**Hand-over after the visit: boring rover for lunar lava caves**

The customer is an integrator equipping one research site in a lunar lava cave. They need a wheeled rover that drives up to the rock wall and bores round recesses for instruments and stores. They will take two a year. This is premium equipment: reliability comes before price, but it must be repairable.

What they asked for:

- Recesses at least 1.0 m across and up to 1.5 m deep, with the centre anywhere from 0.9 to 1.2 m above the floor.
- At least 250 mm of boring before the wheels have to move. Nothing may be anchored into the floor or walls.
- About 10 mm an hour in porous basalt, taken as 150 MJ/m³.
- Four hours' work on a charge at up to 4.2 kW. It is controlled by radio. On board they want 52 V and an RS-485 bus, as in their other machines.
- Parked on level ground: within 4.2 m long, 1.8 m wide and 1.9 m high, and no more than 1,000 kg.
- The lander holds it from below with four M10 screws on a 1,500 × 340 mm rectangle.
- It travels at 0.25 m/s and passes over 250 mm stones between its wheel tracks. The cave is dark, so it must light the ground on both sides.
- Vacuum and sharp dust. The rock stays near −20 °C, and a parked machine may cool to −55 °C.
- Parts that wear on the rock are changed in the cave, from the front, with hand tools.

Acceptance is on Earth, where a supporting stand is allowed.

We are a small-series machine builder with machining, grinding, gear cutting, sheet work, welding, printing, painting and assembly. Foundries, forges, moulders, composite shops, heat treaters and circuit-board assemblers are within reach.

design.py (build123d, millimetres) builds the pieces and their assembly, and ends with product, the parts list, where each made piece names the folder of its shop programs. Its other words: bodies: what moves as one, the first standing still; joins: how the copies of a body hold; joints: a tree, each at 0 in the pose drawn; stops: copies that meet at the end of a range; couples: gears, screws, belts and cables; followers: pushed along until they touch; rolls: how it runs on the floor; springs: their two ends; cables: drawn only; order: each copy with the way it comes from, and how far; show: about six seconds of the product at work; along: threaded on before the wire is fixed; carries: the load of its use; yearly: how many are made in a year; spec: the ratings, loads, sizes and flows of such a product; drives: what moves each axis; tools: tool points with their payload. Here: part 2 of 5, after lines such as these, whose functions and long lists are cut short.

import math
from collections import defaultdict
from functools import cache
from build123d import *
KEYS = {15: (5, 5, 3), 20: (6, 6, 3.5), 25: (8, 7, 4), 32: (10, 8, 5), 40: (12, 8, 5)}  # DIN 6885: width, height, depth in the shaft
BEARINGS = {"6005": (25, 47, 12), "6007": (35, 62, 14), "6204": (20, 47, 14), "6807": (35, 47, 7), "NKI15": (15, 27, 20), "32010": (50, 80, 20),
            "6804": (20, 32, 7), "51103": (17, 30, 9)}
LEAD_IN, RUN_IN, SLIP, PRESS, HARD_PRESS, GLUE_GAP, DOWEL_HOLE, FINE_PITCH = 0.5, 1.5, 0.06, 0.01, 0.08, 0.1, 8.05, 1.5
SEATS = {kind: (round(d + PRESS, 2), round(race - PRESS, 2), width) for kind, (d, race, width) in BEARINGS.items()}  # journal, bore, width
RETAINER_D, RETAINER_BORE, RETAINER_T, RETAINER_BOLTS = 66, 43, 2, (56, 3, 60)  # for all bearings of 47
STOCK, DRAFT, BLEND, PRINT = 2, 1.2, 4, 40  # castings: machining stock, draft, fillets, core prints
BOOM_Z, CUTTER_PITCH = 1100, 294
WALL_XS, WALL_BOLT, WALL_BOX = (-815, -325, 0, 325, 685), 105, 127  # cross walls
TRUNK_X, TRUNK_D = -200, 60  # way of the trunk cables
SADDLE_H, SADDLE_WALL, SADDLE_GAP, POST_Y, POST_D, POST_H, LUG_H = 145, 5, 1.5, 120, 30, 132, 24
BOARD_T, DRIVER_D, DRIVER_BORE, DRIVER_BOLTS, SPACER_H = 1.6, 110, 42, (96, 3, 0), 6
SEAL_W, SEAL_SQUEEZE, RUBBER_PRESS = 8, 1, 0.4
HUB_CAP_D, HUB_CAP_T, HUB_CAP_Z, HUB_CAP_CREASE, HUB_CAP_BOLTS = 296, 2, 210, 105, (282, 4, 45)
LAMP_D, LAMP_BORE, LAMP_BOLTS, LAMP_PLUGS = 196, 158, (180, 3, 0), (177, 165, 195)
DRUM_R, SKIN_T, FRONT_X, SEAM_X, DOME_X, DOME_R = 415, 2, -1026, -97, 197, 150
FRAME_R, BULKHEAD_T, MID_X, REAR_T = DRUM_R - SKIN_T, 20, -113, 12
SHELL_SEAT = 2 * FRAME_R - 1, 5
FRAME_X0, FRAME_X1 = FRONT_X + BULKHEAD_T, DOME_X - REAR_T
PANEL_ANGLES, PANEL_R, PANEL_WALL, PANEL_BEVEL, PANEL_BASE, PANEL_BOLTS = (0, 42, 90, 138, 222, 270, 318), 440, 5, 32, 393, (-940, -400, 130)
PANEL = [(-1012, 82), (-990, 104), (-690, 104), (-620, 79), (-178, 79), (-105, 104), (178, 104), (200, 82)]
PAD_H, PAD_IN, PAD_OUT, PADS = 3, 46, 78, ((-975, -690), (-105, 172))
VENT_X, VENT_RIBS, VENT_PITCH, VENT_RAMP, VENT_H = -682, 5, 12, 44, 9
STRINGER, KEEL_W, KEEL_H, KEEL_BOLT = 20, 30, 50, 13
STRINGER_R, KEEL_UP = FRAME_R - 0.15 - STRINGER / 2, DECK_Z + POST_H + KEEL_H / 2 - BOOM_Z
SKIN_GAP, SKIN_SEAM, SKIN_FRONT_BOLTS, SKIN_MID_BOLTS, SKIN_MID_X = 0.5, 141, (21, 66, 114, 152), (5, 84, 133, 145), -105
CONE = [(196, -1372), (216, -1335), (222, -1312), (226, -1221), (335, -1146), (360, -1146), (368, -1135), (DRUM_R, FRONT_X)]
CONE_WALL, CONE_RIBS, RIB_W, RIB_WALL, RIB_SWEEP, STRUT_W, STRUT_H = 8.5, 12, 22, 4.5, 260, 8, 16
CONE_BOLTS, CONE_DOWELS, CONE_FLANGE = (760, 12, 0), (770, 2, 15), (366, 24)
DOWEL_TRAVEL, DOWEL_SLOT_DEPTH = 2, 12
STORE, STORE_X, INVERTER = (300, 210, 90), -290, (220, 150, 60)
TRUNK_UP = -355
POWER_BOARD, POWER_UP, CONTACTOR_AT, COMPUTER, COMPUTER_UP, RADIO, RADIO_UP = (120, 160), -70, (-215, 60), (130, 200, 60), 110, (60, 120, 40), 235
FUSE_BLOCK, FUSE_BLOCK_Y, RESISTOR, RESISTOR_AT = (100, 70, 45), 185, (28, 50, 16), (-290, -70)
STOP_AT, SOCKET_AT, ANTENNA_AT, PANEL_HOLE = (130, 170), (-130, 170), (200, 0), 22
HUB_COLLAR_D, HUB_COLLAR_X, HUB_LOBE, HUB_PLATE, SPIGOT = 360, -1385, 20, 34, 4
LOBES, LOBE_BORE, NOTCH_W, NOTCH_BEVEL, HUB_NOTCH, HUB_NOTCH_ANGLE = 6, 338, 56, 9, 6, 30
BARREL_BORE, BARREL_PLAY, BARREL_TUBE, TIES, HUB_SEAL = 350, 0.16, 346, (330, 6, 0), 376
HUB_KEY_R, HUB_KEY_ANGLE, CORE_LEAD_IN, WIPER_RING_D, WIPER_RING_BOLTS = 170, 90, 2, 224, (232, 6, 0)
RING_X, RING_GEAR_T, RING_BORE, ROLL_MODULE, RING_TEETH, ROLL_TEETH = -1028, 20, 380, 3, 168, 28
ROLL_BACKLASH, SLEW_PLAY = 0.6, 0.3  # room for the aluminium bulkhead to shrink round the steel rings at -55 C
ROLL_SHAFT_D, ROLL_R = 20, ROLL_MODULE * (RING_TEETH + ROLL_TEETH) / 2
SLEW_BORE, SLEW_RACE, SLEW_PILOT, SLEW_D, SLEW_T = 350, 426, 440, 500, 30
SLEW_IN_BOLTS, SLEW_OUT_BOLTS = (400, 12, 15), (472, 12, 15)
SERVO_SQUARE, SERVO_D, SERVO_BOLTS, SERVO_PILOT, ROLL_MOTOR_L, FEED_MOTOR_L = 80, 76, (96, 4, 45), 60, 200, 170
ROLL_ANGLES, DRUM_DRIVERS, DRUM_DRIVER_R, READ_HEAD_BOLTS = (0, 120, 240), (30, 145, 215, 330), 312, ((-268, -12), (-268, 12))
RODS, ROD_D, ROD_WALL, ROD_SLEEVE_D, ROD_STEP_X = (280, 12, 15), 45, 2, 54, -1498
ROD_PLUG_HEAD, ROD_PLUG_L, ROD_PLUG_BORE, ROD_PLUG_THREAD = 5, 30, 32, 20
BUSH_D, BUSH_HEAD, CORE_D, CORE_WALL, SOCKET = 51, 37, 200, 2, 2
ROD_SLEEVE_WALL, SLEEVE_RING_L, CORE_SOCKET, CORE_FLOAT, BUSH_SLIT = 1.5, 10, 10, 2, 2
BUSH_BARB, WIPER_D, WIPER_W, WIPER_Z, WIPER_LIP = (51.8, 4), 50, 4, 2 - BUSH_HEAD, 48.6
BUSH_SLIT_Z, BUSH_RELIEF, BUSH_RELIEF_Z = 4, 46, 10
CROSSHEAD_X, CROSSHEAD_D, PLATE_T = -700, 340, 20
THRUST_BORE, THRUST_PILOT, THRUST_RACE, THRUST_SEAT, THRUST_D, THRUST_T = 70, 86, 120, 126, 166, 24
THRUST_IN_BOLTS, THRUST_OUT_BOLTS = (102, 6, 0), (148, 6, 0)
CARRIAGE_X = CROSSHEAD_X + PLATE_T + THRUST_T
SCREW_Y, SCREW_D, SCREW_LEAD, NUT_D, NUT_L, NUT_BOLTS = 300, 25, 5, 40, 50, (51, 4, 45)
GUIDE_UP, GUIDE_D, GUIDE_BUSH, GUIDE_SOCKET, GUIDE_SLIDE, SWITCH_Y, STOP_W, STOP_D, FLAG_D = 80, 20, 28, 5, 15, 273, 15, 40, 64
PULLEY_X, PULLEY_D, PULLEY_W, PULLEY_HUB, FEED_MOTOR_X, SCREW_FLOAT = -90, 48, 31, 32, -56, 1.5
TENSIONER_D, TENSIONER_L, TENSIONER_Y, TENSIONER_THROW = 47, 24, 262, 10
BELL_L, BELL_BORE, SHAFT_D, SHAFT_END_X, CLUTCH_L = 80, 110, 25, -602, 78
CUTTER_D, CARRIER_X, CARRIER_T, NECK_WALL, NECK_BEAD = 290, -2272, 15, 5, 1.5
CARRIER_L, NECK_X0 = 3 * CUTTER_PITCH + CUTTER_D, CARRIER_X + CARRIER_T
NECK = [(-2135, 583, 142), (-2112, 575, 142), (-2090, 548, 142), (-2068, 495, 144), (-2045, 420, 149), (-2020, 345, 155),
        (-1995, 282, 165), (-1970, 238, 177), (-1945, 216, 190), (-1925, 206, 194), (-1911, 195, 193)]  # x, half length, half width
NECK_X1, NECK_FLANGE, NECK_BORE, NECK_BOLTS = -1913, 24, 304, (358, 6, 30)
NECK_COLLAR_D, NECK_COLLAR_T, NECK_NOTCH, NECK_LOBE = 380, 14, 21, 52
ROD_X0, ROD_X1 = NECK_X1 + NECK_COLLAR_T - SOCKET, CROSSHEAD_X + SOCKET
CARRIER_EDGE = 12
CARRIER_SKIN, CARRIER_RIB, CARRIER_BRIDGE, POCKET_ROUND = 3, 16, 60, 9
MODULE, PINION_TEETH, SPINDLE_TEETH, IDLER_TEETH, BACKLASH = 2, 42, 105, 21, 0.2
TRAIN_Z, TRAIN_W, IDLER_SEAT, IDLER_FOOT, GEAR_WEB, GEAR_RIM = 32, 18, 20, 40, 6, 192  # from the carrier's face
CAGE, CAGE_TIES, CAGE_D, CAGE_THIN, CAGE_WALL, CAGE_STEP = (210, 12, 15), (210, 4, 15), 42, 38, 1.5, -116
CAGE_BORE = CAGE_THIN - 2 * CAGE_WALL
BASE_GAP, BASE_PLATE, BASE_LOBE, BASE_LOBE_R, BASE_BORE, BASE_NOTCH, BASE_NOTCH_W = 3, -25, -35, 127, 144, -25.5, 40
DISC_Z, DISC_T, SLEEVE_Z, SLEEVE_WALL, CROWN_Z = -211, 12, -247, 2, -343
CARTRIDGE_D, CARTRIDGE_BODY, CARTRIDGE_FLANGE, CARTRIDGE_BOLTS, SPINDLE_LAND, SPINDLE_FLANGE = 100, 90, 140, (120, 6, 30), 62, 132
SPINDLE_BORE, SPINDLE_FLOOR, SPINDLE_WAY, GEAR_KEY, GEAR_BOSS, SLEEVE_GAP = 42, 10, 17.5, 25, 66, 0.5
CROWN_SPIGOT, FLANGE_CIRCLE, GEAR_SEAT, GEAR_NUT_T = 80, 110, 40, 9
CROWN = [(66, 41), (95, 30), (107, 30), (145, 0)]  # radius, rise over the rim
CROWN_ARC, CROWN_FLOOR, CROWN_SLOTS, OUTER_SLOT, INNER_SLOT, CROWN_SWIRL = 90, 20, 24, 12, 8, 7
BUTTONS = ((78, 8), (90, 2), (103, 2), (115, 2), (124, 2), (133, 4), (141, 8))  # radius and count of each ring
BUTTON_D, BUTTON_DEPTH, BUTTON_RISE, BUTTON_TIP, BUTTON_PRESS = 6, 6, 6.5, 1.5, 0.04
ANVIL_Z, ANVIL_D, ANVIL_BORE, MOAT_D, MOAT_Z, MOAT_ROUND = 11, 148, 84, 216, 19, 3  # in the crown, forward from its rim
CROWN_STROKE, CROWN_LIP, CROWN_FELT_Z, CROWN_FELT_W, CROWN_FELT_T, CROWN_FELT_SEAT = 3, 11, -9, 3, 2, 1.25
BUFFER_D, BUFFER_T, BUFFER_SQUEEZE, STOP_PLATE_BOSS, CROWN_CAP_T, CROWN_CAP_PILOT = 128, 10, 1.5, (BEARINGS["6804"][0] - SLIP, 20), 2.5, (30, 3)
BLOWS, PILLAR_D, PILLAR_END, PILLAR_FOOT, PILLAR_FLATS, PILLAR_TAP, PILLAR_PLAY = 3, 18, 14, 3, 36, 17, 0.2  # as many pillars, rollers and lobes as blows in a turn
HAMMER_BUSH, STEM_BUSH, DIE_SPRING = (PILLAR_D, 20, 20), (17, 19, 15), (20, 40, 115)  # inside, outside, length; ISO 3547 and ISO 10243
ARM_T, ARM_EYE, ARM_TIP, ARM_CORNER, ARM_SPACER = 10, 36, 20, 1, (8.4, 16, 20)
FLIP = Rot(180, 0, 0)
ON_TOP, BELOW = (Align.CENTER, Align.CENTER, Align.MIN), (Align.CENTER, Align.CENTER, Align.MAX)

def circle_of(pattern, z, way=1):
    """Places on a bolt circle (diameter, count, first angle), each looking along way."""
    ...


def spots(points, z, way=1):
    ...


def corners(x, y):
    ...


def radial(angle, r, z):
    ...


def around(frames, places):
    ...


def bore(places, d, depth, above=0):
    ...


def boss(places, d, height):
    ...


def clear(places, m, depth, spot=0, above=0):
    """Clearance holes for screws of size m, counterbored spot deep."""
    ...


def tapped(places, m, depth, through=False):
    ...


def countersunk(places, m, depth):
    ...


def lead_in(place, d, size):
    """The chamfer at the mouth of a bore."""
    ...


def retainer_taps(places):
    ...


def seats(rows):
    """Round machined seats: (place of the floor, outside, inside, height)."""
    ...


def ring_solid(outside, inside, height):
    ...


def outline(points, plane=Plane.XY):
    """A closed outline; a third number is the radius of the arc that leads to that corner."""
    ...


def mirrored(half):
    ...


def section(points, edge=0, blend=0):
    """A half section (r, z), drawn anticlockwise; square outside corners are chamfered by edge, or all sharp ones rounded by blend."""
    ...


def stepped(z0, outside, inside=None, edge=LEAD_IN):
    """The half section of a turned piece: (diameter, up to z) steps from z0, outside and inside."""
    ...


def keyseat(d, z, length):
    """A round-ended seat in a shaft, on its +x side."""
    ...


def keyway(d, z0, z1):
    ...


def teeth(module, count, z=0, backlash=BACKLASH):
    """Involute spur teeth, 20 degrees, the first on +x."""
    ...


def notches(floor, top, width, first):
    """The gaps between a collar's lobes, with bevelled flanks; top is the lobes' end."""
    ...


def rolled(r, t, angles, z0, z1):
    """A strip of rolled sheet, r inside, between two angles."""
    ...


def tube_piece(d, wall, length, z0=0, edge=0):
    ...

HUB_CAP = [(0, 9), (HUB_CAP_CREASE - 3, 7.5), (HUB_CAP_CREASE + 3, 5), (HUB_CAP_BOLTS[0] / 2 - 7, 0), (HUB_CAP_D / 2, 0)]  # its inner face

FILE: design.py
def make_hub_cap():
    with BuildPart() as cap:
        revolve(section([*HUB_CAP, *[(r, z + HUB_CAP_T) for r, z in HUB_CAP[::-1]]]), Axis.Z)
        clear(circle_of(HUB_CAP_BOLTS, HUB_CAP_T), 4, HUB_CAP_T)
    return cap.part


def round_board(d, hole, bolts):
    with BuildPart() as board:
        add(ring_solid(d, hole, BOARD_T))
        bore(circle_of(bolts, BOARD_T), 3.2, BOARD_T)
    return board.part


def make_driver_board():
    return round_board(DRIVER_D, DRIVER_BORE, DRIVER_BOLTS)


def make_lamp_board():
    return round_board(LAMP_D, LAMP_BORE, LAMP_BOLTS)


# ================================================================ drum: z along the boom toward the tail, x up
STRINGER_ENDS = [(STRINGER_R * math.cos(math.radians(a)), STRINGER_R * math.sin(math.radians(a))) for a in PANEL_ANGLES]
KEEL_ENDS = [(KEEL_UP + x, y) for x, y in corners(KEEL_BOLT, POST_Y)]
SCREW_ENDS = [(0, s * SCREW_Y) for s in (-1, 1)]
GUIDE_ENDS, GUIDE_BORE = [(GUIDE_UP, s * SCREW_Y) for s in (-1, 1)], GUIDE_D + 0.1
ROLL_MOTORS = [Rot(0, 0, a) * Pos(ROLL_R, 0, 0) for a in ROLL_ANGLES]
DRUM_BOARDS = [Rot(0, 0, a) * Pos(DRUM_DRIVER_R, 0, 0) for a in DRUM_DRIVERS]
FEED_MOTOR = Pos(*SCREW_ENDS[0])
POWER_BOLTS = corners(POWER_BOARD[0] / 2 - 6, POWER_BOARD[1] / 2 - 6)
CONTACTORS = [Pos(CONTACTOR_AT[0], s * CONTACTOR_AT[1], 0) for s in (-1, 1)]
FUSE_BLOCKS = {"Live fuse block": Pos(CONTACTOR_AT[0], FUSE_BLOCK_Y, 0), "Motor fuse block": Pos(CONTACTOR_AT[0], -FUSE_BLOCK_Y, 0)}
REAR_BOXES = {"Computer": (Pos(COMPUTER_UP, 0, 0), COMPUTER), "Radio and inertial unit": (Pos(RADIO_UP, 0, 0), RADIO), "Precharge resistor": (Pos(*RESISTOR_AT), RESISTOR),
              **{piece: (place, FUSE_BLOCK) for piece, place in FUSE_BLOCKS.items()}}
BELT_W, BELT_T = 15, 3
TENSIONER = Pos((PULLEY_D + TENSIONER_D) / 2 + BELT_T, TENSIONER_Y, 0)
TENSIONER_BOLT = Pos(-TENSIONER_THROW, 0, 0)
CONTACTOR_BOLTS, EAR = (72, 2, 0), 10
STORE_BOLTS = corners(STORE[0] / 2 - 15, POST_Y)
FRAME_L = FRAME_X1 - FRAME_X0
DOWEL_ROUND, DOWEL_SLOT = circle_of(CONE_DOWELS, 0)


def both_sides(angles):
    return [s * a for a in angles for s in (1, -1)]


def ears(size):
    """The two screws in the ears of a bought box."""
    return [(0, s * (size[1] / 2 + EAR)) for s in (-1, 1)]


def make_front_bulkhead():
    """One dowel of the cone stands in a round hole, the other in a slot that points at it."""
    t, (_, race, width) = BULKHEAD_T, SEATS["6204"]
    with BuildPart() as plate:
        add(ring_solid(2 * FRAME_R, SLEW_PILOT + SLEW_PLAY, t))
        bore(around(ROLL_MOTORS, [Pos(0, 0, t)]), SERVO_PILOT, t)
        bore(spots(SCREW_ENDS, t), race, width)
        bore(spots(SCREW_ENDS, t), round(race) - 7, t)
        retainer_taps(spots(SCREW_ENDS, t))
        bore(spots(GUIDE_ENDS, t), GUIDE_BORE, t)
        tapped(circle_of(SLEW_OUT_BOLTS, t), 10, t, through=True)
        tapped(around(ROLL_MOTORS, circle_of(SERVO_BOLTS, t)) + spots(READ_HEAD_BOLTS, t), 6, t, through=True)
        tapped(around(DRUM_BOARDS, circle_of(DRIVER_BOLTS, t)), 3, 7)
        clear(circle_of(CONE_BOLTS, t), 8, t)
        bore([DOWEL_ROUND * FLIP], DOWEL_HOLE, t)
        with BuildSketch():
            with Locations(DOWEL_SLOT):
                SlotCenterToCenter(DOWEL_TRAVEL, DOWEL_HOLE)
        extrude(amount=DOWEL_SLOT_DEPTH, mode=Mode.SUBTRACT)
        clear(spots(STRINGER_ENDS, 0, -1), 6, t, spot=7)
        clear(spots(KEEL_ENDS, 0, -1), 8, t, spot=9)
        tapped([radial(a, FRAME_R, t / 2) for a in both_sides(SKIN_FRONT_BOLTS)], 4, 10)
    return plate.part

def make_middle_bulkhead():
    t, (_, race, width) = BULKHEAD_T, SEATS["6204"]
    with BuildPart() as plate:
        with BuildSketch():
            Circle(FRAME_R)
            with BuildSketch(mode=Mode.SUBTRACT):
                Circle(FRAME_R - 60)
                with Locations(*[(GUIDE_UP / 3, s * (SCREW_Y + 50)) for s in (-1, 1)]):
                    RectangleRounded(190, 200, 30, mode=Mode.SUBTRACT)
                with Locations((KEEL_UP - 40, 0)):
                    RectangleRounded(200, 340, 30, mode=Mode.SUBTRACT)
            with Locations(*[Rot(0, 0, a) * Pos(STRINGER_R + STRINGER / 2, 0) for a in PANEL_ANGLES]):
                Rectangle(2 * STRINGER, STRINGER + 0.4, mode=Mode.SUBTRACT)
            with Locations(*[(KEEL_UP - KEEL_H / 2, s * POST_Y) for s in (-1, 1)]):
                Rectangle(2 * KEEL_H, KEEL_W + 0.4, mode=Mode.SUBTRACT)
            with Locations((TRUNK_UP, 0)):
                Circle(TRUNK_D / 2, mode=Mode.SUBTRACT)
        extrude(amount=t)
        seats([(Pos(0, 0, t - SHELL_SEAT[1]), 2 * DRUM_R, *SHELL_SEAT)])
        bore(spots(SCREW_ENDS, 0, -1), race, width)
        bore(spots(SCREW_ENDS, t), round(race) - 7, t)
        retainer_taps(spots(SCREW_ENDS, 0, -1))
        tapped([TENSIONER * TENSIONER_BOLT * Pos(0, 0, t)], 8, t, through=True)
        bore(spots(GUIDE_ENDS, 0, -1), GUIDE_BORE, GUIDE_SOCKET)
        clear(spots(GUIDE_ENDS, t), 8, t)
        tapped(around([FEED_MOTOR], circle_of(SERVO_BOLTS, t)), 6, t, through=True)
        tapped([radial(a, STRINGER_R - STRINGER / 2, t / 2) for a in PANEL_ANGLES], 6, 15)
        tapped([radial(a, FRAME_R, SKIN_MID_X - MID_X) for a in both_sides(SKIN_MID_BOLTS)], 4, 10)
    return plate.part


def make_rear_bulkhead():
    t = REAR_T
    with BuildPart() as plate:
        with BuildSketch():
            Circle(FRAME_R - 0.3)
            with Locations(*[Rot(0, 0, a) * Pos(r, 0) for a, r in ((36, 290), (-36, 290), (68, 290), (-68, 290), (100, 295), (-100, 295))]):
                Circle(72, mode=Mode.SUBTRACT)
            with Locations((TRUNK_UP, 0)):
                Circle(TRUNK_D / 2, mode=Mode.SUBTRACT)
        extrude(amount=t)
        clear(spots(STRINGER_ENDS, t), 6, t)
        clear(spots(KEEL_ENDS, t), 8, t)
        tapped(around([Pos(POWER_UP, 0, 0)], spots(POWER_BOLTS, t)), 3, t, through=True)
        tapped(around(CONTACTORS, circle_of(CONTACTOR_BOLTS, t)) + [place * ear for place, size in REAR_BOXES.values() for ear in spots(ears(size), t)], 5, t, through=True)
    return plate.part


def make_stringer():
    with BuildPart() as bar:
        Box(STRINGER, STRINGER, FRAME_L, align=ON_TOP)
        tapped([FLIP, Pos(0, 0, FRAME_L)], 6, 20)
        tapped([radial(0, STRINGER / 2, x - FRAME_X0) for x in PANEL_BOLTS], 5, STRINGER, through=True)
        clear([radial(0, STRINGER / 2, MID_X + BULKHEAD_T / 2 - FRAME_X0)], 6, STRINGER, spot=7)
    return bar.part


def make_keel():
    with BuildPart() as bar:
        Box(KEEL_H, KEEL_W, FRAME_L, align=ON_TOP)
        tapped(around([FLIP, Pos(0, 0, FRAME_L)], spots([(-KEEL_BOLT, 0), (KEEL_BOLT, 0)], 0)), 8, 22)
        clear([radial(0, KEEL_H / 2, x - FRAME_X0) for x in WALL_XS[:2]], 10, KEEL_H, spot=11)
        tapped([radial(0, KEEL_H / 2, STORE_X + x - FRAME_X0) for x, _ in STORE_BOLTS[::2]], 6, 15)
    return bar.part


SKIN_L = SEAM_X - 0.5 - FRONT_X
SKIN_BOLTS = [(a, BULKHEAD_T / 2) for a in both_sides(SKIN_FRONT_BOLTS)] + [(a, SKIN_MID_X - FRONT_X) for a in both_sides(SKIN_MID_BOLTS)]
SIDE_SKIN, BELLY_SKIN = (SKIN_GAP, SKIN_SEAM - SKIN_GAP / 5), (SKIN_SEAM, 360 - SKIN_SEAM)


def skin(angles):
    within = lambda a: angles[0] < a % 360 < angles[1]
    with BuildPart() as sheet:
        add(rolled(FRAME_R, SKIN_T, angles, 0, SKIN_L))
        clear([radial(a, DRUM_R, z) for a, z in SKIN_BOLTS if within(a)], 4, SKIN_T + 1)
        if through := [radial(a, DRUM_R, x - FRONT_X) for a in PANEL_ANGLES for x in PANEL_BOLTS[:2] if within(a)]:
            clear(through, 5, SKIN_T + 1)
    return sheet.part


def make_side_skin():
    return skin(SIDE_SKIN)


def make_mirrored_side_skin():
    with BuildPart() as sheet:
        add(make_side_skin())
        mirror(about=Plane.XZ, mode=Mode.REPLACE)
    return sheet.part


def make_belly_skin():
    post = math.degrees(math.asin(POST_Y / DRUM_R))
    with BuildPart() as sheet:
        add(skin(BELLY_SKIN))
        bore([radial(180 + s * post, DRUM_R, x - FRONT_X) for x in WALL_XS[:2] for s in (-1, 1)], POST_D + 10, 5)
        bore([radial(180, DRUM_R, TRUNK_X - FRONT_X)], TRUNK_D, 5)
    return sheet.part


SHELL_L = DOME_X + DOME_R - SEAM_X


def make_rear_shell():
    flat, straight = DRUM_R - DOME_R, DOME_X - SEAM_X
    with BuildPart() as shell:
        revolve(section([(FRAME_R, 0), (DRUM_R, 0), (DRUM_R, straight), (flat, SHELL_L, -DOME_R), (0, SHELL_L), (0, SHELL_L - SKIN_T), (flat, SHELL_L - SKIN_T),
                         (FRAME_R, straight, DOME_R - SKIN_T)]), Axis.Z)
        clear([radial(a, DRUM_R, PANEL_BOLTS[2] - SEAM_X) for a in PANEL_ANGLES], 5, SKIN_T + 1)
        bore(spots([STOP_AT, SOCKET_AT, ANTENNA_AT], SHELL_L), PANEL_HOLE + 0.5, SKIN_T)
    return shell.part


def panel_block(inset, r):
    """The waisted panel with its bevels, inset from its outline and r from the drum's axis; z is radial and x along the drum."""
    low, high = PANEL_BASE, PANEL_R + 6
    slope = math.tan(math.radians(PANEL_BEVEL))
    with BuildSketch(Plane.XY.offset(low)) as plan:
        add(outline(mirrored(PANEL)))
        offset(amount=(DRUM_R - 12 - low) * slope - inset, kind=Kind.INTERSECTION)
    with BuildPart() as block:
        extrude(plan.sketch, high - low, dir=(0, 0, 1), taper=PANEL_BEVEL)
        Cylinder(r, 2400, rotation=(0, 90, 0), mode=Mode.INTERSECT)
    return block.part


@cache
def panel_outer():
    with BuildPart() as pads:
        for x0, x1 in PADS:
            front = x0 < PANEL[2][0]
            plan = [(x0 - 30 * (not front), PAD_IN), (x1 + 30 * front, PAD_IN), (x1, PAD_OUT), (x0, PAD_OUT)]
            extrude(outline(plan, Plane.XY.offset(PANEL_R - 12)), 18, taper=10)
        mirror(about=Plane.XZ)
        Cylinder(PANEL_R + PAD_H, 2400, rotation=(0, 90, 0), mode=Mode.INTERSECT)
    with BuildPart() as panel:
        add(panel_block(0, PANEL_R))
        add(pads.part)
    return panel.part


@cache
def panel_room():
    with BuildPart() as room:
        add(panel_block(PANEL_WALL / math.cos(math.radians(PANEL_BEVEL)), PANEL_R - PANEL_WALL))
        with Locations(*spots([(x, 0) for x in PANEL_BOLTS], DRUM_R - 2)):
            Cone(11, 12, PANEL_R - DRUM_R, align=ON_TOP, mode=Mode.SUBTRACT)
        Cylinder(DRUM_R, 2400, rotation=(0, 90, 0))
        add(panel_block(0, PANEL_R), mode=Mode.INTERSECT)
        extrude(outline(mirrored([(PANEL[0][0] - PRINT, 60), (PANEL[-1][0] + PRINT, 60)]), Plane.XY.offset(PANEL_BASE)), 12, dir=(0, 0, 1), taper=5 * DRAFT)
    return room.part


def make_panel():
    with BuildPart() as panel:
        add(panel_outer())
        add(panel_room(), mode=Mode.SUBTRACT)
        countersunk(spots([(x, 0) for x in PANEL_BOLTS], PANEL_R), 5, PANEL_R - DRUM_R + 1)
    return panel.part


def rib_pad(angle):
    """The row of ribs and the ramp that cross the gap between two panels."""
    ribs = [p for k in range(VENT_RIBS) for z in [k * VENT_PITCH] for p in ((DRUM_R + 3, z), (DRUM_R + VENT_H, z + 2), (DRUM_R + VENT_H, z + 7), (DRUM_R + 3, z + 9))]
    end = VENT_RIBS * VENT_PITCH
    with BuildPart() as pad:
        revolve(Rot(0, 0, -angle / 2) * section([(DRUM_R, 0), *ribs, (DRUM_R + 3, end), (DRUM_R + VENT_H, end + 2), (DRUM_R + 1.5, end + VENT_RAMP), (DRUM_R, end + VENT_RAMP)]), Axis.Z, angle)
    return pad.part


def make_rib_pad():
    return rib_pad(18.5)


def make_top_rib_pad():
    return rib_pad(12.5)


CONE_L = FRONT_X - CONE[0][1]
CONE_SEATS = {
    "back": [(Pos(0, 0, CONE_L), 2 * DRUM_R + 6, 2 * CONE_FLANGE[0] - 6, STOCK)],
    "mouth": [(Pos(0, 0, SEAL_W) * FLIP, HUB_SEAL, 0, SEAL_W)],
}


def cone_points():
    return [(r, x - CONE[0][1]) for r, x in CONE]


@cache
def cone_outer():
    skin_line = cone_points()
    collar, knee, rim = skin_line[2:5]
    half = math.radians(180 / CONE_RIBS)
    with BuildPart() as struts:
        for s in (-1, 1):
            a, b = Vector(knee[0] - 6, s * STRUT_W), Vector(rim[0] * math.cos(half), s * (rim[0] * math.sin(half) - RIB_W / 2 - 2))
            with BuildSketch(Plane.XY.offset(rim[1] + 1)):
                with Locations(Location((a + b) / 2, math.degrees(math.atan2(b.Y, b.X - a.X)))):
                    Rectangle((b - a).length + 6, STRUT_W + 2)
            extrude(amount=-rim[1] + collar[1], taper=DRAFT)
        revolve(Rot(0, 0, 180) * section([(knee[0] - 20, knee[1] - STRUT_H - 14), (rim[0] + 12, rim[1] - 4), (rim[0] + 12, rim[1] + 5), (knee[0] - 20, rim[1] + 5)]), Axis.Z, mode=Mode.INTERSECT)
    with BuildPart() as cone:
        revolve(Rot(0, 0, 7) * section([(0, 0), *skin_line, (DRUM_R - 1, CONE_L + STOCK), (0, CONE_L + STOCK)], blend=BLEND), Axis.Z)
        with PolarLocations(0, CONE_RIBS):
            add(cone_rib(0))
        with PolarLocations(0, CONE_RIBS, start_angle=180 / CONE_RIBS):
            add(struts.part)
    return cone.part


@cache
def cone_rib(wall):
    """A swept rib, or the hollow that leaves a wall in it."""
    collar, _, rim = cone_points()[2:5]
    nose, heel, root = (collar[0] + 1 - wall, collar[1] + 6 + 3 * wall), (rim[0] + 18 - 3 * wall, rim[1] - 3), collar[0] - 8 - wall
    with BuildPart() as rib:
        extrude(section([(root, nose[1]), nose, (*heel, RIB_SWEEP), (heel[0] + 1, back := rim[1] + 2 + 2 * wall), (root, back)]), RIB_W, both=True)
        with BuildSketch(Plane.XY.offset(rim[1] + 12)):
            Rectangle(3 * DRUM_R, RIB_W + 4 - 2 * wall)
        extrude(amount=-rim[1], taper=DRAFT, mode=Mode.INTERSECT)
    return rib.part


@cache
def cone_room():
    (mouth, _), shoulder, collar, knee, rim, _, band, _ = cone_points()
    flange, deep, w, lip, back = *CONE_FLANGE, CONE_WALL, HUB_COLLAR_D / 2 + 2, CONE_L + STOCK
    thin, thick = w - 2, w + 2  # the wall grows toward the risers
    with BuildPart() as room:
        revolve(Rot(0, 0, 7) * section([(0, -PRINT), (lip - 3, -PRINT), (lip, 0), (lip, 11), (mouth - 1, 12), (shoulder[0] - thin, shoulder[1] + 1), (collar[0] - thin, collar[1]),
                                        (knee[0] - thin, knee[1] + 3), (rim[0] - 2, rim[1] + w + 1), (band[0] - 13, rim[1] + w + 1), (band[0] - thick, band[1] + 2),
                                        (DRUM_R - 24, CONE_L - deep - 6), (DRUM_R - 28, CONE_L - deep), (flange, CONE_L - deep + 4), (flange, back), (flange - 3, back + PRINT), (0, back + PRINT)], blend=BLEND), Axis.Z)
        with PolarLocations(0, CONE_RIBS):
            add(cone_rib(RIB_WALL))
    return room.part


def make_cone():
    with BuildPart() as cone:
        add(cone_outer())
        add(cone_room(), mode=Mode.SUBTRACT)
        seats([row for rows in CONE_SEATS.values() for row in rows])
        tapped(circle_of(CONE_BOLTS, CONE_L), 8, 14)
        bore(circle_of(CONE_DOWELS, CONE_L), 8, 10)
    return cone.part


def make_power_board():
    with BuildPart() as board:
        Box(*POWER_BOARD, BOARD_T, align=ON_TOP)
        bore(spots(POWER_BOLTS, BOARD_T), 3.2, BOARD_T)
    return board.part


# ================================================================ roll, feed and boom
BARREL_X = HUB_COLLAR_X + HUB_PLATE - SPIGOT
FLANGE_X = RING_X - 2 * SPIGOT
BUSH_BORE, CORE_HOLE, CORE_SEAL = ROD_D + 0.3, CORE_D + 3, CORE_D + 16
CARRIAGE_BACK = CARRIAGE_X + PLATE_T
GUIDE_L = MID_X - FRAME_X0 + GUIDE_SOCKET + GUIDE_SLIDE
SHAFT_X0 = CARRIER_X + 3
SHAFT_KEYS = (CARRIER_X + TRAIN_Z + 14 - SHAFT_X0, SHAFT_END_X - 19 - SHAFT_X0)
KEY_L = 28
HUB_KEY_SEAT = KEYS[SHAFT_D][1] - SPIGOT
HUB_KEY_ENDS = [Rot(0, 0, HUB_KEY_ANGLE) * Pos(HUB_KEY_R + s * (KEY_L - KEYS[SHAFT_D][0]) / 2, 0, 0) for s in (-1, 1)]
COLLAR_KEY, FLANGE_KEY = [Rot(0, 0, HUB_KEY_ANGLE) * Pos(HUB_KEY_R, 0, z) * Rot(0, turn, 0) for z, turn in ((HUB_PLATE - SPIGOT - HUB_KEY_SEAT, -90), (SPIGOT + HUB_KEY_SEAT, 90))]


def hub_keyseat(z0, z1):
    """For the radial keys that clock collar and flange to the barrel, and so keep their bushes in line."""
    with BuildSketch(Plane.XY.offset(z0)) as seat:
        with Locations(Rot(0, 0, HUB_KEY_ANGLE) * Pos(HUB_KEY_R, 0)):
            SlotOverall(KEY_L, KEYS[SHAFT_D][0])
    extrude(seat.sketch, z1 - z0, mode=Mode.SUBTRACT)


def make_hub_collar():
    with BuildPart() as collar:
        revolve(stepped(-HUB_LOBE, [(HUB_COLLAR_D, HUB_PLATE - SPIGOT), (BARREL_BORE - BARREL_PLAY, HUB_PLATE)], [(LOBE_BORE, 0), (CORE_SEAL, SEAL_W), (CORE_HOLE, HUB_PLATE)], edge=0), Axis.Z)
        notches(-HUB_NOTCH, -HUB_LOBE, NOTCH_W, HUB_NOTCH_ANGLE)
        bore(circle_of(RODS, HUB_PLATE), BUSH_D, HUB_PLATE)
        tapped(circle_of(TIES, HUB_PLATE), 8, 20)
        tapped(circle_of(WIPER_RING_BOLTS, 0, -1), 3, 10)
        lead_in(Pos(0, 0, HUB_PLATE), CORE_HOLE, CORE_LEAD_IN)
        hub_keyseat(COLLAR_KEY.position.Z, HUB_PLATE)
    return collar.part


def make_wiper_ring():
    """It shuts the core's wiper in; its ears lie between the bushes."""
    with BuildPart() as ring:
        with BuildSketch():
            Circle(WIPER_RING_D / 2)
            with PolarLocations(WIPER_RING_BOLTS[0] / 2 - 2, WIPER_RING_BOLTS[1]):
                RectangleRounded(16, 12, 3)
            Circle(CORE_HOLE / 2, mode=Mode.SUBTRACT)
        extrude(amount=RETAINER_T)
        clear(circle_of(WIPER_RING_BOLTS, RETAINER_T), 3, RETAINER_T)
    return ring.part


def make_hub_barrel():
    length, seat = FLANGE_X + SPIGOT - BARREL_X, SPIGOT + 1
    with BuildPart() as barrel:
        revolve(stepped(0, [(HUB_COLLAR_D, length)], [(BARREL_BORE, seat), (BARREL_TUBE, length - seat), (BARREL_BORE, length)], edge=0), Axis.Z)
        hub_keyseat(0, seat)
        hub_keyseat(length - seat, length)
    return barrel.part


def make_hub_flange():
    with BuildPart() as flange:
        revolve(stepped(0, [(BARREL_BORE - BARREL_PLAY, SPIGOT), (RING_BORE - BARREL_PLAY, 2 * SPIGOT), (SLEW_RACE, HUB_PLATE - SPIGOT), (SLEW_BORE - SLIP, HUB_PLATE)], CORE_HOLE, edge=0), Axis.Z)
        bore(circle_of(RODS, HUB_PLATE), BUSH_D, HUB_PLATE)
        clear(circle_of(TIES, HUB_PLATE), 8, HUB_PLATE)
        clear(circle_of(SLEW_IN_BOLTS, HUB_PLATE), 10, HUB_PLATE)
        lead_in(Pos(0, 0, HUB_PLATE), CORE_HOLE, CORE_LEAD_IN)
        hub_keyseat(0, FLANGE_KEY.position.Z)
    return flange.part


BARB_Z = HUB_PLATE + 0.2


def make_rod_bush():
    """Its barb snaps behind the plate, so that the rod can't drag it out. So that it can't shrink tight in the cold, its head is relieved
    and its seat is slit; the slit ends inside the plate, where no dust can pass the wiper through it."""
    with BuildPart() as bush:
        seat, barb, end = (BUSH_D + HARD_PRESS) / 2, BUSH_BARB[0] / 2, HUB_PLATE + BUSH_BARB[1]
        revolve(section([(WIPER_LIP / 2, -BUSH_HEAD), (ROD_SLEEVE_D / 2, -BUSH_HEAD), (ROD_SLEEVE_D / 2, 0), (seat, 0), (seat, BARB_Z), (barb, BARB_Z), (barb, BARB_Z + 0.8),
                         (seat - 0.5, end), (BUSH_BORE / 2 + 0.8, end), (BUSH_BORE / 2, end - 0.8), (BUSH_BORE / 2, BUSH_RELIEF_Z + 1), (BUSH_RELIEF / 2, BUSH_RELIEF_Z),
                         (BUSH_RELIEF / 2, WIPER_Z + WIPER_W), (WIPER_D / 2, WIPER_Z + WIPER_W), (WIPER_D / 2, WIPER_Z), (WIPER_LIP / 2, WIPER_Z)]), Axis.Z)
        with BuildSketch(Plane.YZ), Locations((0, end)):  # toward the core
            SlotOverall(2 * (end - BUSH_SLIT_Z), BUSH_SLIT, rotation=90)
        extrude(amount=-ROD_SLEEVE_D / 2, mode=Mode.SUBTRACT)
    return bush.part


def make_ring_gear():
    with BuildPart() as gear:
        extrude(teeth(ROLL_MODULE, RING_TEETH, backlash=ROLL_BACKLASH), RING_GEAR_T, dir=(0, 0, 1))
        bore([Pos(0, 0, RING_GEAR_T)], RING_BORE, RING_GEAR_T)
        tapped(circle_of(SLEW_IN_BOLTS, RING_GEAR_T), 10, RING_GEAR_T, through=True)
    return gear.part


ROLL_PINION_W = RING_GEAR_T + 2


def make_roll_pinion():
    with BuildPart() as gear:
        extrude(teeth(ROLL_MODULE, ROLL_TEETH, backlash=ROLL_BACKLASH), ROLL_PINION_W, dir=(0, 0, 1))
        bore([Pos(0, 0, ROLL_PINION_W)], ROLL_SHAFT_D, ROLL_PINION_W)
        keyway(ROLL_SHAFT_D, 0, ROLL_PINION_W)
    return gear.part


def make_boom_rod():
    return tube_piece(ROD_D, ROD_WALL, ROD_X1 - ROD_X0 - 2 * ROD_PLUG_HEAD)


def make_rod_plug():
    with BuildPart() as plug:
        revolve(stepped(0, [(ROD_D, ROD_PLUG_HEAD), (ROD_D - 2 * ROD_WALL - GLUE_GAP, end := ROD_PLUG_HEAD + ROD_PLUG_L)], edge=1), Axis.Z)
        bore([Pos(0, 0, end)], ROD_PLUG_BORE, end - ROD_PLUG_THREAD)
        tapped([FLIP], 12, ROD_PLUG_THREAD, through=True)
    return plug.part


def make_rod_sleeve():
    return tube_piece(ROD_SLEEVE_D, ROD_SLEEVE_WALL, ROD_STEP_X - ROD_X0 - SOCKET)


def make_sleeve_ring():
    """One at each end centres the thin sleeve on its rod; the sleeve is glued to the front one, and slides on the rear one as it shrinks and grows."""
    with BuildPart() as ring:
        revolve(stepped(0, [(ROD_SLEEVE_D - 2 * ROD_SLEEVE_WALL - GLUE_GAP, SLEEVE_RING_L)], ROD_D + GLUE_GAP), Axis.Z)
    return ring.part


def make_boom_core():
    """It is glued into the neck collar, and floats in the crosshead, as it shrinks and grows more than the titanium rods."""
    return tube_piece(CORE_D, CORE_WALL, CROSSHEAD_X + CORE_SOCKET - CORE_FLOAT - ROD_X0)


def make_crosshead():
    with BuildPart() as plate:
        add(ring_solid(CROSSHEAD_D, THRUST_PILOT, PLATE_T))
        bore([FLIP], CORE_D + 2 * GLUE_GAP, CORE_SOCKET)
        bore(circle_of(RODS, 0, -1), ROD_D + 0.2, SOCKET)
        clear(circle_of(RODS, PLATE_T), 12, PLATE_T)
        clear(circle_of(THRUST_IN_BOLTS, PLATE_T), 8, PLATE_T)
    return plate.part


def make_carriage():
    with BuildPart() as plate:
        with BuildSketch():
            add(outline(mirrored([(-100, 70), (-42, SCREW_Y + 40), (GUIDE_UP + 30, SCREW_Y + 40)])))
            fillet(vertices(), 20)
            with Locations(*[(18, s * 175) for s in (-1, 1)]):
                RectangleRounded(100, 130, 30, mode=Mode.SUBTRACT)
        extrude(amount=PLATE_T)
        bore([Pos(0, 0, PLATE_T)], THRUST_SEAT, PLATE_T)
        bore(spots(SCREW_ENDS, PLATE_T), NUT_D, PLATE_T)
        bore(spots(GUIDE_ENDS, PLATE_T), GUIDE_BUSH, PLATE_T)
        clear(circle_of(THRUST_OUT_BOLTS, PLATE_T), 8, PLATE_T)
        tapped(around(spots(SCREW_ENDS, 0), circle_of(NUT_BOLTS, PLATE_T)), 6, PLATE_T, through=True)
        tapped(spots([(GUIDE_UP, s * SWITCH_Y) for s in (-1, 1)], PLATE_T), 8, PLATE_T, through=True)
    return plate.part


def make_clutch_bell():
    with BuildPart() as bell:
        revolve(stepped(-3, [(THRUST_SEAT - SLIP, 0), (THRUST_D, BELL_L)], BELL_BORE), Axis.Z)
        clear(circle_of(THRUST_OUT_BOLTS, BELL_L), 8, BELL_L)
    return bell.part


def make_guide_rod():
    """It is screwed to the middle bulkhead, and slides in the front one as the aluminium frame shrinks and grows."""
    with BuildPart() as rod:
        Cylinder(GUIDE_D / 2, GUIDE_L, align=ON_TOP)
        tapped([Pos(0, 0, GUIDE_L)], 8, 18)
    return rod.part


def make_drive_shaft():
    with BuildPart() as shaft:
        Cylinder(SHAFT_D / 2, SHAFT_END_X - SHAFT_X0, align=ON_TOP)
        for z in SHAFT_KEYS:
            keyseat(SHAFT_D, z, KEY_L)
    return shaft.part


# ================================================================ carrier
RIM_Y = CUTTER_D / 2 - CARRIER_EDGE
CARRIER_BOLTS = [(k * CUTTER_PITCH, s * RIM_Y) for k in (-1.5, -1, 0, 1, 1.5) for s in (-1, 1)] + [(s * (CARRIER_L / 2 - CARRIER_EDGE), 0) for s in (-1, 1)]
CARRIER_DOWELS = [(s * CUTTER_PITCH / 2, s * RIM_Y) for s in (-1, 1)]
CARRIER_DOWEL_SLOT = Location(CARRIER_DOWELS[1], math.degrees(math.atan2(RIM_Y, CUTTER_PITCH / 2)))  # it points at the other dowel
SPINDLES = [Rot(0, 0, turn) * Pos(k * CUTTER_PITCH, 0, 0) for turn, k in ((0, 1.5), (0, 0.5), (180, 0.5), (180, 1.5))]
IDLERS = [Rot(0, 0, turn) * Pos(CUTTER_PITCH + s * MODULE * IDLER_TEETH / 2, 0, 0) for turn in (0, 180) for s in (-1, 1)]
NECK_L = NECK_X1 - NECK_X0
NECK_SEATS = [(Pos(0, 0, NECK_L), NECK_COLLAR_D + 20, 0, STOCK), (Pos(0, 0, NECK_L - 6), NECK_BORE, 0, 6)]


def make_neck_collar():
    _, race, width = SEATS["6005"]
    with BuildPart() as collar:
        revolve(stepped(-SPIGOT, [(NECK_BORE - 0.3, 0), (NECK_COLLAR_D, NECK_LOBE)],
                        [(race, width - SPIGOT), (round(race) - 6, NECK_COLLAR_T - SOCKET), (CORE_D + 0.4, NECK_COLLAR_T), (LOBE_BORE, NECK_LOBE)], edge=0), Axis.Z)
        notches(NECK_NOTCH, NECK_LOBE, NOTCH_W, NECK_BOLTS[2])
        bore(circle_of(RODS, NECK_COLLAR_T), ROD_D + 0.2, SOCKET)
        clear(circle_of(RODS, NECK_COLLAR_T), 12, NECK_COLLAR_T + SPIGOT)
        clear(circle_of(NECK_BOLTS, NECK_NOTCH), 10, NECK_NOTCH)
        lead_in(Pos(0, 0, NECK_COLLAR_T), CORE_D + 0.4, SOCKET / 2)
        retainer_taps([Pos(0, 0, -SPIGOT) * FLIP])
    return collar.part


def stadium(x, length, width):
    with BuildSketch(Plane.XY.offset(x - NECK_X0)) as sketch:
        SlotOverall(2 * length, 2 * width)
    return sketch.sketch

@cache
def neck_outer():
    with BuildPart() as neck:
        loft([stadium(*row) for row in NECK])
        extrude(stadium(NECK_X0, CARRIER_L / 2, CUTTER_D / 2), -STOCK)
        loft([stadium(NECK_X0, CARRIER_L / 2, CUTTER_D / 2), stadium(*NECK[0])])
        x, length, width = NECK[0]  # a bead runs round the bar where the flare begins
        loft([stadium(x + along, length + rise, width + rise) for along, rise in ((-3, -2), (-1, NECK_BEAD), (1, NECK_BEAD), (3, -2))], ruled=True)
    return neck.part


@cache
def neck_room():
    slope = lambda k, i: (NECK[k + 1][i] - NECK[k - 1][i]) / (NECK[k + 1][0] - NECK[k - 1][0]) if k else 0
    rows = [(row[0], *[row[i] - NECK_WALL * math.hypot(1, slope(k, i)) for i in (1, 2)]) for k, row in enumerate(NECK[:-2])]
    mouth = CARRIER_L / 2 - 2 * CARRIER_EDGE, CUTTER_D / 2 - 2 * CARRIER_EDGE
    with BuildPart() as room:
        loft([stadium(*row) for row in rows])
        skirt = CARRIER_L / 2 - NECK_WALL - 1, CUTTER_D / 2 - NECK_WALL - 1
        loft([stadium(NECK_X0 - STOCK, *mouth), stadium(NECK_X0 + NECK_FLANGE - 4, *mouth), stadium(NECK_X0 + NECK_FLANGE + 8, *skirt), stadium(*rows[0])], ruled=True)
        extrude(stadium(NECK_X0 - STOCK, *mouth), -STOCK)
        r, top = NECK_BORE / 2 - STOCK, NECK_L + 2 * STOCK
        revolve(section([(0, low := rows[-1][0] - NECK_X0), (r, low), (r, top), (0, top)]), Axis.Z)
    return room.part


def make_neck():
    with BuildPart() as neck:
        add(neck_outer())
        add(neck_room(), mode=Mode.SUBTRACT)
        split(bisect_by=Plane.XY)
        seats(NECK_SEATS)
        tapped(spots(CARRIER_BOLTS, 0, -1), 8, 17)
        bore(spots(CARRIER_DOWELS, 0, -1), 8, 10)
        tapped(circle_of(NECK_BOLTS, NECK_L), 10, 22)
    return neck.part


def carrier_pockets():
    """The inside of the plate between its rim, the lands of bearings and idlers, and the bridges that take the hammers' recoil."""
    with BuildSketch() as pockets:
        SlotOverall(CARRIER_L - 4 * CARRIER_EDGE, CUTTER_D - 4 * CARRIER_EDGE)
        Rectangle(CARRIER_L, CARRIER_RIB, mode=Mode.SUBTRACT)
        Circle(RETAINER_D / 2 + 2, mode=Mode.SUBTRACT)
        with Locations(*SPINDLES):
            Circle(CARTRIDGE_FLANGE / 2, mode=Mode.SUBTRACT)
            Rectangle(CARRIER_BRIDGE, CUTTER_D, mode=Mode.SUBTRACT)
        with GridLocations(2 * CUTTER_PITCH, 0, 2, 1):
            SlotCenterToCenter(MODULE * IDLER_TEETH, IDLER_FOOT + 6, mode=Mode.SUBTRACT)
        offset(amount=-POCKET_ROUND)
        offset(amount=POCKET_ROUND)
    return pockets.sketch


def make_carrier_plate():
    t, (_, race, width) = CARRIER_T, SEATS["6005"]
    with BuildPart() as plate:
        with BuildSketch():
            SlotOverall(CARRIER_L, CUTTER_D)
        extrude(amount=t)
        extrude(Pos(0, 0, CARRIER_SKIN) * carrier_pockets(), t, dir=(0, 0, 1), mode=Mode.SUBTRACT)
        bore(around(SPINDLES, [Pos(0, 0, t)]), CARTRIDGE_D, t)
        bore([Pos(0, 0, t)], race, width)
        bore([Pos(0, 0, t)], round(race) - 8, width + 1)
        bore(around(IDLERS, [Pos(0, 0, t)]), IDLER_SEAT, 8)
        clear(around(IDLERS, [Pos(0, 0, t)]), 10, t)
        retainer_taps([Pos(0, 0, t)])
        clear(around(SPINDLES, circle_of(CARTRIDGE_BOLTS, t)), 8, t)
        bore(spots(CARRIER_DOWELS[:1], t), DOWEL_HOLE, t)
        with BuildSketch(Plane.XY.offset(t)), Locations(CARRIER_DOWEL_SLOT):
            SlotCenterToCenter(DOWEL_TRAVEL, DOWEL_HOLE)
        extrude(amount=-DOWEL_SLOT_DEPTH, mode=Mode.SUBTRACT)
        clear(spots(CARRIER_BOLTS, 0, -1), 8, t, spot=8.5)
    return plate.part


PINION_HUB, PINION_W, PINION_L, PINION_BORE = 44, TRAIN_W + 2, 34, SHAFT_D + 0.02
SET_SCREW = radial(90, PINION_HUB / 2, PINION_L - 7)


def make_pinion():
    with BuildPart() as gear:
        extrude(teeth(MODULE, PINION_TEETH), PINION_W, dir=(0, 0, 1))
        boss([Pos()], PINION_HUB, PINION_L)
        bore([Pos(0, 0, PINION_L)], PINION_BORE, PINION_L)
        keyway(SHAFT_D, 0, PINION_L)
        tapped([SET_SCREW], 6, PINION_HUB / 2, through=True)
    return gear.part


GEAR_HUB_Z, GEAR_END_Z = TRAIN_Z - 4, TRAIN_Z + TRAIN_W + 8
GEAR_KEY_Z, GEAR_WINDOWS = (GEAR_HUB_Z + GEAR_END_Z) / 2, ((154, 14, 0), (96, 7, 13))


def make_spindle_gear():
    with BuildPart() as gear:
        extrude(teeth(MODULE, SPINDLE_TEETH, TRAIN_Z), TRAIN_W, dir=(0, 0, 1))
        boss([Pos(0, 0, GEAR_HUB_Z)], GEAR_BOSS, GEAR_END_Z - GEAR_HUB_Z)
        bore([Pos(0, 0, GEAR_END_Z)], GEAR_SEAT, GEAR_END_Z)
        seats([(Pos(0, 0, TRAIN_Z + GEAR_WEB), GEAR_RIM, GEAR_BOSS, TRAIN_W)])
        bore([place for ring in GEAR_WINDOWS for place in circle_of(ring, TRAIN_Z + TRAIN_W)], 25, TRAIN_W)
        keyway(GEAR_SEAT, GEAR_HUB_Z, GEAR_END_Z)
    return gear.part


IDLER_Z = TRAIN_Z + (TRAIN_W - BEARINGS["NKI15"][2]) / 2  # the needles are centred under the teeth
IDLER_PLAY, IDLER_SHOULDER, IDLER_TAPS = 0.3, 0.7, (19, 12)
IDLER_BORE = BEARINGS["NKI15"][1] - 2 * PRESS  # the outer ring turns under the load
IDLER_TOP = IDLER_Z + BEARINGS["NKI15"][2] + IDLER_PLAY


def make_idler():
    with BuildPart() as gear:
        extrude(teeth(MODULE, IDLER_TEETH, TRAIN_Z), TRAIN_W, dir=(0, 0, 1))
        bore([Pos(0, 0, TRAIN_Z + TRAIN_W)], IDLER_BORE, TRAIN_W)
    return gear.part


def idler_pin_section():
    return stepped(CARRIER_T - 7, [(IDLER_SEAT - 0.02, CARRIER_T), (IDLER_FOOT, IDLER_Z - IDLER_SHOULDER), (18.5, IDLER_Z), (SEATS["NKI15"][0], IDLER_TOP)], edge=0.3)


def make_idler_pin():
    """An M10 holds its wide foot flat on the plate under the 5.7 kN that the slip clutch lets through."""
    with BuildPart() as pin:
        revolve(idler_pin_section(), Axis.Z)
        tapped([Pos(0, 0, CARRIER_T - 7) * FLIP], 10, IDLER_TAPS[0])
        tapped([Pos(0, 0, IDLER_TOP)], 8, IDLER_TAPS[1])
    return pin.part


# ================================================================ cutters: z from the carrier's face, toward the tail
FLANGE_Z = DISC_Z + 14
FRONT_BEARING_Z, REAR_BEARING_Z = FLANGE_Z + 14, CARRIER_T - BEARINGS["32010"][2]
LOCKNUT_T, SPRING_GAP, CAGE_SOCKET = 11, 1.5, 3
SPINDLE_END_Z, ARM_Z = GEAR_END_Z + GEAR_NUT_T + 1, IDLER_TOP + 2 + ARM_SPACER[2]
STEM_THRUST_Z = ARM_Z - BEARINGS["51103"][2]
STEM_BUSH_Z = STEM_THRUST_Z - STEM_BUSH[2] - 1
PILLARS, DISC_BOLTS = (FLANGE_CIRCLE, BLOWS, 0), (FLANGE_CIRCLE, BLOWS, 180 / BLOWS)


def make_cartridge():
    _, cup, width = BEARINGS["32010"]
    race = cup - HARD_PRESS  # aluminium must still grip the cups when warm
    with BuildPart() as cartridge:
        revolve(stepped(FLANGE_Z + 3, [(CARTRIDGE_BODY, -14), (CARTRIDGE_FLANGE, 0), (CARTRIDGE_D - SLIP, CARRIER_T)],
                        [(race, FRONT_BEARING_Z + width), (cup - 7, REAR_BEARING_Z), (race, CARRIER_T)]), Axis.Z)
        tapped(circle_of(CARTRIDGE_BOLTS, 0), 8, 14, through=True)
    return cartridge.part


FRONT_JOURNAL = BEARINGS["32010"][0] + 2 * PRESS, (FRONT_BEARING_Z, FRONT_BEARING_Z + BEARINGS["32010"][2] + 1)
REAR_JOURNAL = BEARINGS["32010"][0] - 2 * PRESS, (REAR_BEARING_Z - 3, CARRIER_T - 2)  # the rear cone slides under its spring
SPINDLE_WAIST = 49.4


def spindle_section(stock=0):
    (front, (z0, z1)), (rear, (z2, z3)), nose, end = FRONT_JOURNAL, REAR_JOURNAL, DISC_Z - DISC_T + 0.5, SPINDLE_END_Z
    if stock:
        front = rear = round(front) + stock
    outside = [(CROWN_SPIGOT - SLIP, nose), (CROWN_SPIGOT - SLIP, DISC_Z), (SPINDLE_FLANGE, DISC_Z), (SPINDLE_FLANGE, FLANGE_Z), (SPINDLE_LAND, FLANGE_Z), (SPINDLE_LAND, z0),
               (front, z0), (front, z1), (SPINDLE_WAIST, z1), (SPINDLE_WAIST, z2), (rear, z2), (rear, z3 - RUN_IN),
               (round(rear), z3), (round(rear), GEAR_HUB_Z), (GEAR_SEAT - 0.02, GEAR_HUB_Z), (GEAR_SEAT - 0.02, end)]
    thrust, bush = SEATS["51103"][1], STEM_BUSH[1]
    inside = [(thrust, end), (thrust, STEM_THRUST_Z), (bush, STEM_THRUST_Z), (bush, STEM_BUSH_Z), (0, STEM_BUSH_Z), (0, SPINDLE_FLOOR), (SPINDLE_BORE, SPINDLE_FLOOR),
              (SPINDLE_BORE, FLANGE_Z - 6), (66, FLANGE_Z - 6), (66, nose)]
    return section([(diameter / 2, z) for diameter, z in outside + inside], LEAD_IN)


def make_spindle():
    with BuildPart() as spindle:
        revolve(spindle_section(), Axis.Z)
        bore([Pos(0, 0, STEM_BUSH_Z)], SPINDLE_WAY, STEM_BUSH_Z - SPINDLE_FLOOR)
        tapped(circle_of(PILLARS, DISC_Z, -1) + circle_of(DISC_BOLTS, DISC_Z, -1), 10, FLANGE_Z - DISC_Z, through=True)
        keyseat(GEAR_SEAT, GEAR_KEY_Z, GEAR_KEY)
    return spindle.part


def make_base_collar():
    r, under = CUTTER_D / 2, BASE_PLATE + 10
    with BuildPart() as collar:
        revolve(section([(BASE_LOBE_R, BASE_LOBE), (r - 11, BASE_LOBE), (r, -11), (r, -BASE_GAP), (r - 6, -BASE_GAP), (r - 6, under + 2), (r - 8, under), (BASE_BORE / 2, under),
                         (BASE_BORE / 2, BASE_PLATE), (BASE_LOBE_R, BASE_PLATE)], LEAD_IN), Axis.Z)
        notches(BASE_NOTCH, BASE_LOBE, BASE_NOTCH_W, 0)
        bore(circle_of(CAGE, BASE_PLATE, -1), CAGE_THIN + 0.1, CAGE_SOCKET)
        clear(circle_of(CAGE_TIES, under), 6, 10)
    return collar.part


def make_cage_rod():
    z0, z1 = DISC_Z - CAGE_SOCKET, BASE_PLATE + CAGE_SOCKET
    with BuildPart() as rod:  # aluminium tube with plain ends
        revolve(section([(wide := CAGE_D / 2 - CAGE_WALL, z0), (CAGE_D / 2, z0), (CAGE_D / 2, CAGE_STEP - 2), (CAGE_THIN / 2, CAGE_STEP + 1), (CAGE_THIN / 2, z1),
                         (CAGE_BORE / 2, z1), (CAGE_BORE / 2, CAGE_STEP - 2), (wide, CAGE_STEP - 5)], 0.3), Axis.Z)
    return rod.part


def make_head_disc():
    r, lip, floor = CUTTER_D / 2, CUTTER_D / 2 - SLEEVE_WALL - 0.15, DISC_Z - DISC_T
    with BuildPart() as disc:
        revolve(section([(lip - 3, SLEEVE_Z - 5), (lip, SLEEVE_Z - 5), (lip, SLEEVE_Z), (r, SLEEVE_Z), (r, SLEEVE_Z + 8), (r - 16, DISC_Z), (CROWN_SPIGOT / 2, DISC_Z),
                         (CROWN_SPIGOT / 2, floor), (r - 16, floor), (lip - 3, SLEEVE_Z + 6)], LEAD_IN), Axis.Z)
        bore(circle_of(CAGE, DISC_Z), CAGE_D + 0.1, CAGE_SOCKET)
        tapped(circle_of(CAGE_TIES, DISC_Z), 6, DISC_T, through=True)
        clear(circle_of(DISC_BOLTS, DISC_Z), 10, DISC_T)
        bore(circle_of(PILLARS, DISC_Z), PILLAR_END, DISC_T)
    return disc.part


def make_cutter_sleeve():
    return tube_piece(CUTTER_D, SLEEVE_WALL, SLEEVE_Z - CROWN_Z - SLEEVE_GAP, CROWN_Z + SLEEVE_GAP, LEAD_IN)


CROWN_LIP_R = CUTTER_D / 2 - SLEEVE_WALL - 0.15
CROWN_DISH = (MOAT_D / 2, MOAT_Z), (CROWN_LIP_R - 4, -3)  # the ends of the cone inside


def dish_r(z):
    (r0, z0), (r1, z1) = CROWN_DISH
    return r0 + (r1 - r0) * (z - z0) / (z1 - z0)


def crown_section(moat=True):
    """The crown, z forward from its rim: its lip slides in the sleeve, and its middle is the hammer's anvil."""
    (cap, inner, outer, rim), lip, r = CROWN, CROWN_LIP_R, ANVIL_D / 2
    floor = [(r, ANVIL_Z), (r, MOAT_Z), CROWN_DISH[0]] if moat else [(dish_r(ANVIL_Z), ANVIL_Z)]
    return section([(lip - 4, -CROWN_LIP), (lip, -CROWN_LIP), (lip, 0), rim, (rim[0], 2), (*outer, -CROWN_ARC), inner, (cap[0] + 2, cap[1]), cap, (cap[0], CROWN_FLOOR),
                    (ANVIL_BORE / 2, CROWN_FLOOR), (ANVIL_BORE / 2, ANVIL_Z), *floor, CROWN_DISH[1]], LEAD_IN)


def polar(r, angle, z):
    return Vector(r * math.cos(math.radians(angle)), r * math.sin(math.radians(angle)), z)


SLOT_RADII = (114, 148), (90, 74)  # each from its end by the flat
CROWN_SLOT_PATHS = [(polar(SLOT_RADII[0][0], 0, 28), polar(SLOT_RADII[0][1], CROWN_SWIRL, 7), OUTER_SLOT),
                    (polar(SLOT_RADII[1][1], CROWN_SWIRL, 39), polar(SLOT_RADII[1][0], 0, 32), INNER_SLOT)]  # centre lines, width


def ball_slot(a, b, width):
    """A round-bottomed slot from a to b, open upward."""
    side = Vector(0, 0, 1).cross(b - a).normalized() * width / 2
    with BuildPart() as slot:
        boss([Plane(a, z_dir=b - a).location], width, (b - a).length)
        extrude(Face(Wire.make_polygon([a + side, b + side, b - side, a - side])), 30, dir=(0, 0, 1))
        for end in (a, b):
            revolve(Pos(end) * section([(0, -width / 2), (width / 2, 0, -width / 2), (width / 2, 30), (0, 30)]), Axis(end, (0, 0, 1)))
    return slot.part


def button_places():
    """Rings of buttons on the lands between the slots, square to the crown; they lead it everywhere and cut wider than its rim."""
    cap, inner, outer, rim = CROWN
    face = [Edge.make_line((cap[0] + 2, cap[1]), inner), Edge.make_line(inner, outer), RadiusArc(outer, (rim[0], 2), CROWN_ARC).edge()]
    places, pitch = [], 360 / CROWN_SLOTS
    for k, (r, count) in enumerate(BUTTONS):
        edge = next(edge for edge in face if (edge @ 1).X > r)
        at = edge.find_intersection_points(Axis((r, 0, 0), (0, 1, 0)))[0]
        along = edge.tangent_at(at)
        swirl = max(0, *[(r - radii[0]) / (radii[1] - radii[0]) for radii in SLOT_RADII]) * CROWN_SWIRL
        lean = Pos(r, 0, at.Y) * Rot(0, math.degrees(math.atan2(-along.Y, along.X)), 0)
        places += [Rot(0, 0, swirl + pitch * (k + 0.5) + 360 * n / count) * lean for n in range(count)]
    return places


def make_crown():
    with BuildPart() as crown:
        revolve(crown_section(), Axis.Z)
        fillet(crown.edges().filter_by_position(Axis.Z, MOAT_Z - 0.01, MOAT_Z + 0.01), MOAT_ROUND)
        for path in CROWN_SLOT_PATHS:
            slot = ball_slot(*path)
            with PolarLocations(0, CROWN_SLOTS):
                add(slot, mode=Mode.SUBTRACT)
        seats([(Pos(0, 0, CROWN_FELT_Z), CUTTER_D, 2 * (CROWN_LIP_R - CROWN_FELT_SEAT), CROWN_FELT_W)])
        bore(circle_of(PILLARS, CROWN_FLOOR), PILLAR_END + PILLAR_PLAY, CROWN_FLOOR - ANVIL_Z)
        bore(button_places(), BUTTON_D, BUTTON_DEPTH, above=1)
    return crown.part


STOP_PLATE_Z, CROWN_CAP_Z = CROWN_FLOOR + BUFFER_T - BUFFER_SQUEEZE, CROWN[0][1] - CROWN_CAP_T
STOP_PLATE_SPOT, STOP_PLATE_FLOOR = (16, 4.5), CROWN_CAP_Z - CROWN_CAP_PILOT[1] - 0.3


def make_crown_cap():
    (r, top), (pilot, depth) = CROWN[0], CROWN_CAP_PILOT
    with BuildPart() as cap:
        revolve(stepped(CROWN_CAP_Z - depth, [(pilot - 0.1, CROWN_CAP_Z), (2 * r - 1, top)]), Axis.Z)
        countersunk([Pos(0, 0, top)], 8, CROWN_CAP_T + depth)
    return cap.part


def make_crown_buffer():
    """It holds the crown on the pillars' shoulders, and catches a blow that meets no rock."""
    with BuildPart() as buffer:
        with Locations((0, 0, CROWN_FLOOR)):
            add(ring_solid(BUFFER_D, ANVIL_BORE, BUFFER_T))
        bore(circle_of(PILLARS, CROWN_FLOOR + BUFFER_T), PILLAR_END + 1, BUFFER_T)
    return buffer.part


def stop_plate_section():
    hub, hub_z = STOP_PLATE_BOSS
    return stepped(hub_z, [(hub, STOP_PLATE_Z), (2 * CROWN[0][0] - 2, CROWN_CAP_Z)], [(0, STOP_PLATE_FLOOR), (CROWN_CAP_PILOT[0], CROWN_CAP_Z)])


def make_stop_plate():
    with BuildPart() as plate:
        revolve(stop_plate_section(), Axis.Z)
        tapped([Pos(0, 0, STOP_PLATE_FLOOR)], 8, STOP_PLATE_FLOOR - STOP_PLATE_BOSS[1], through=True)
        clear(circle_of(PILLARS, CROWN_CAP_Z), 8, CROWN_CAP_Z - STOP_PLATE_Z)
        bore(circle_of(PILLARS, CROWN_CAP_Z), *STOP_PLATE_SPOT)
    return plate.part
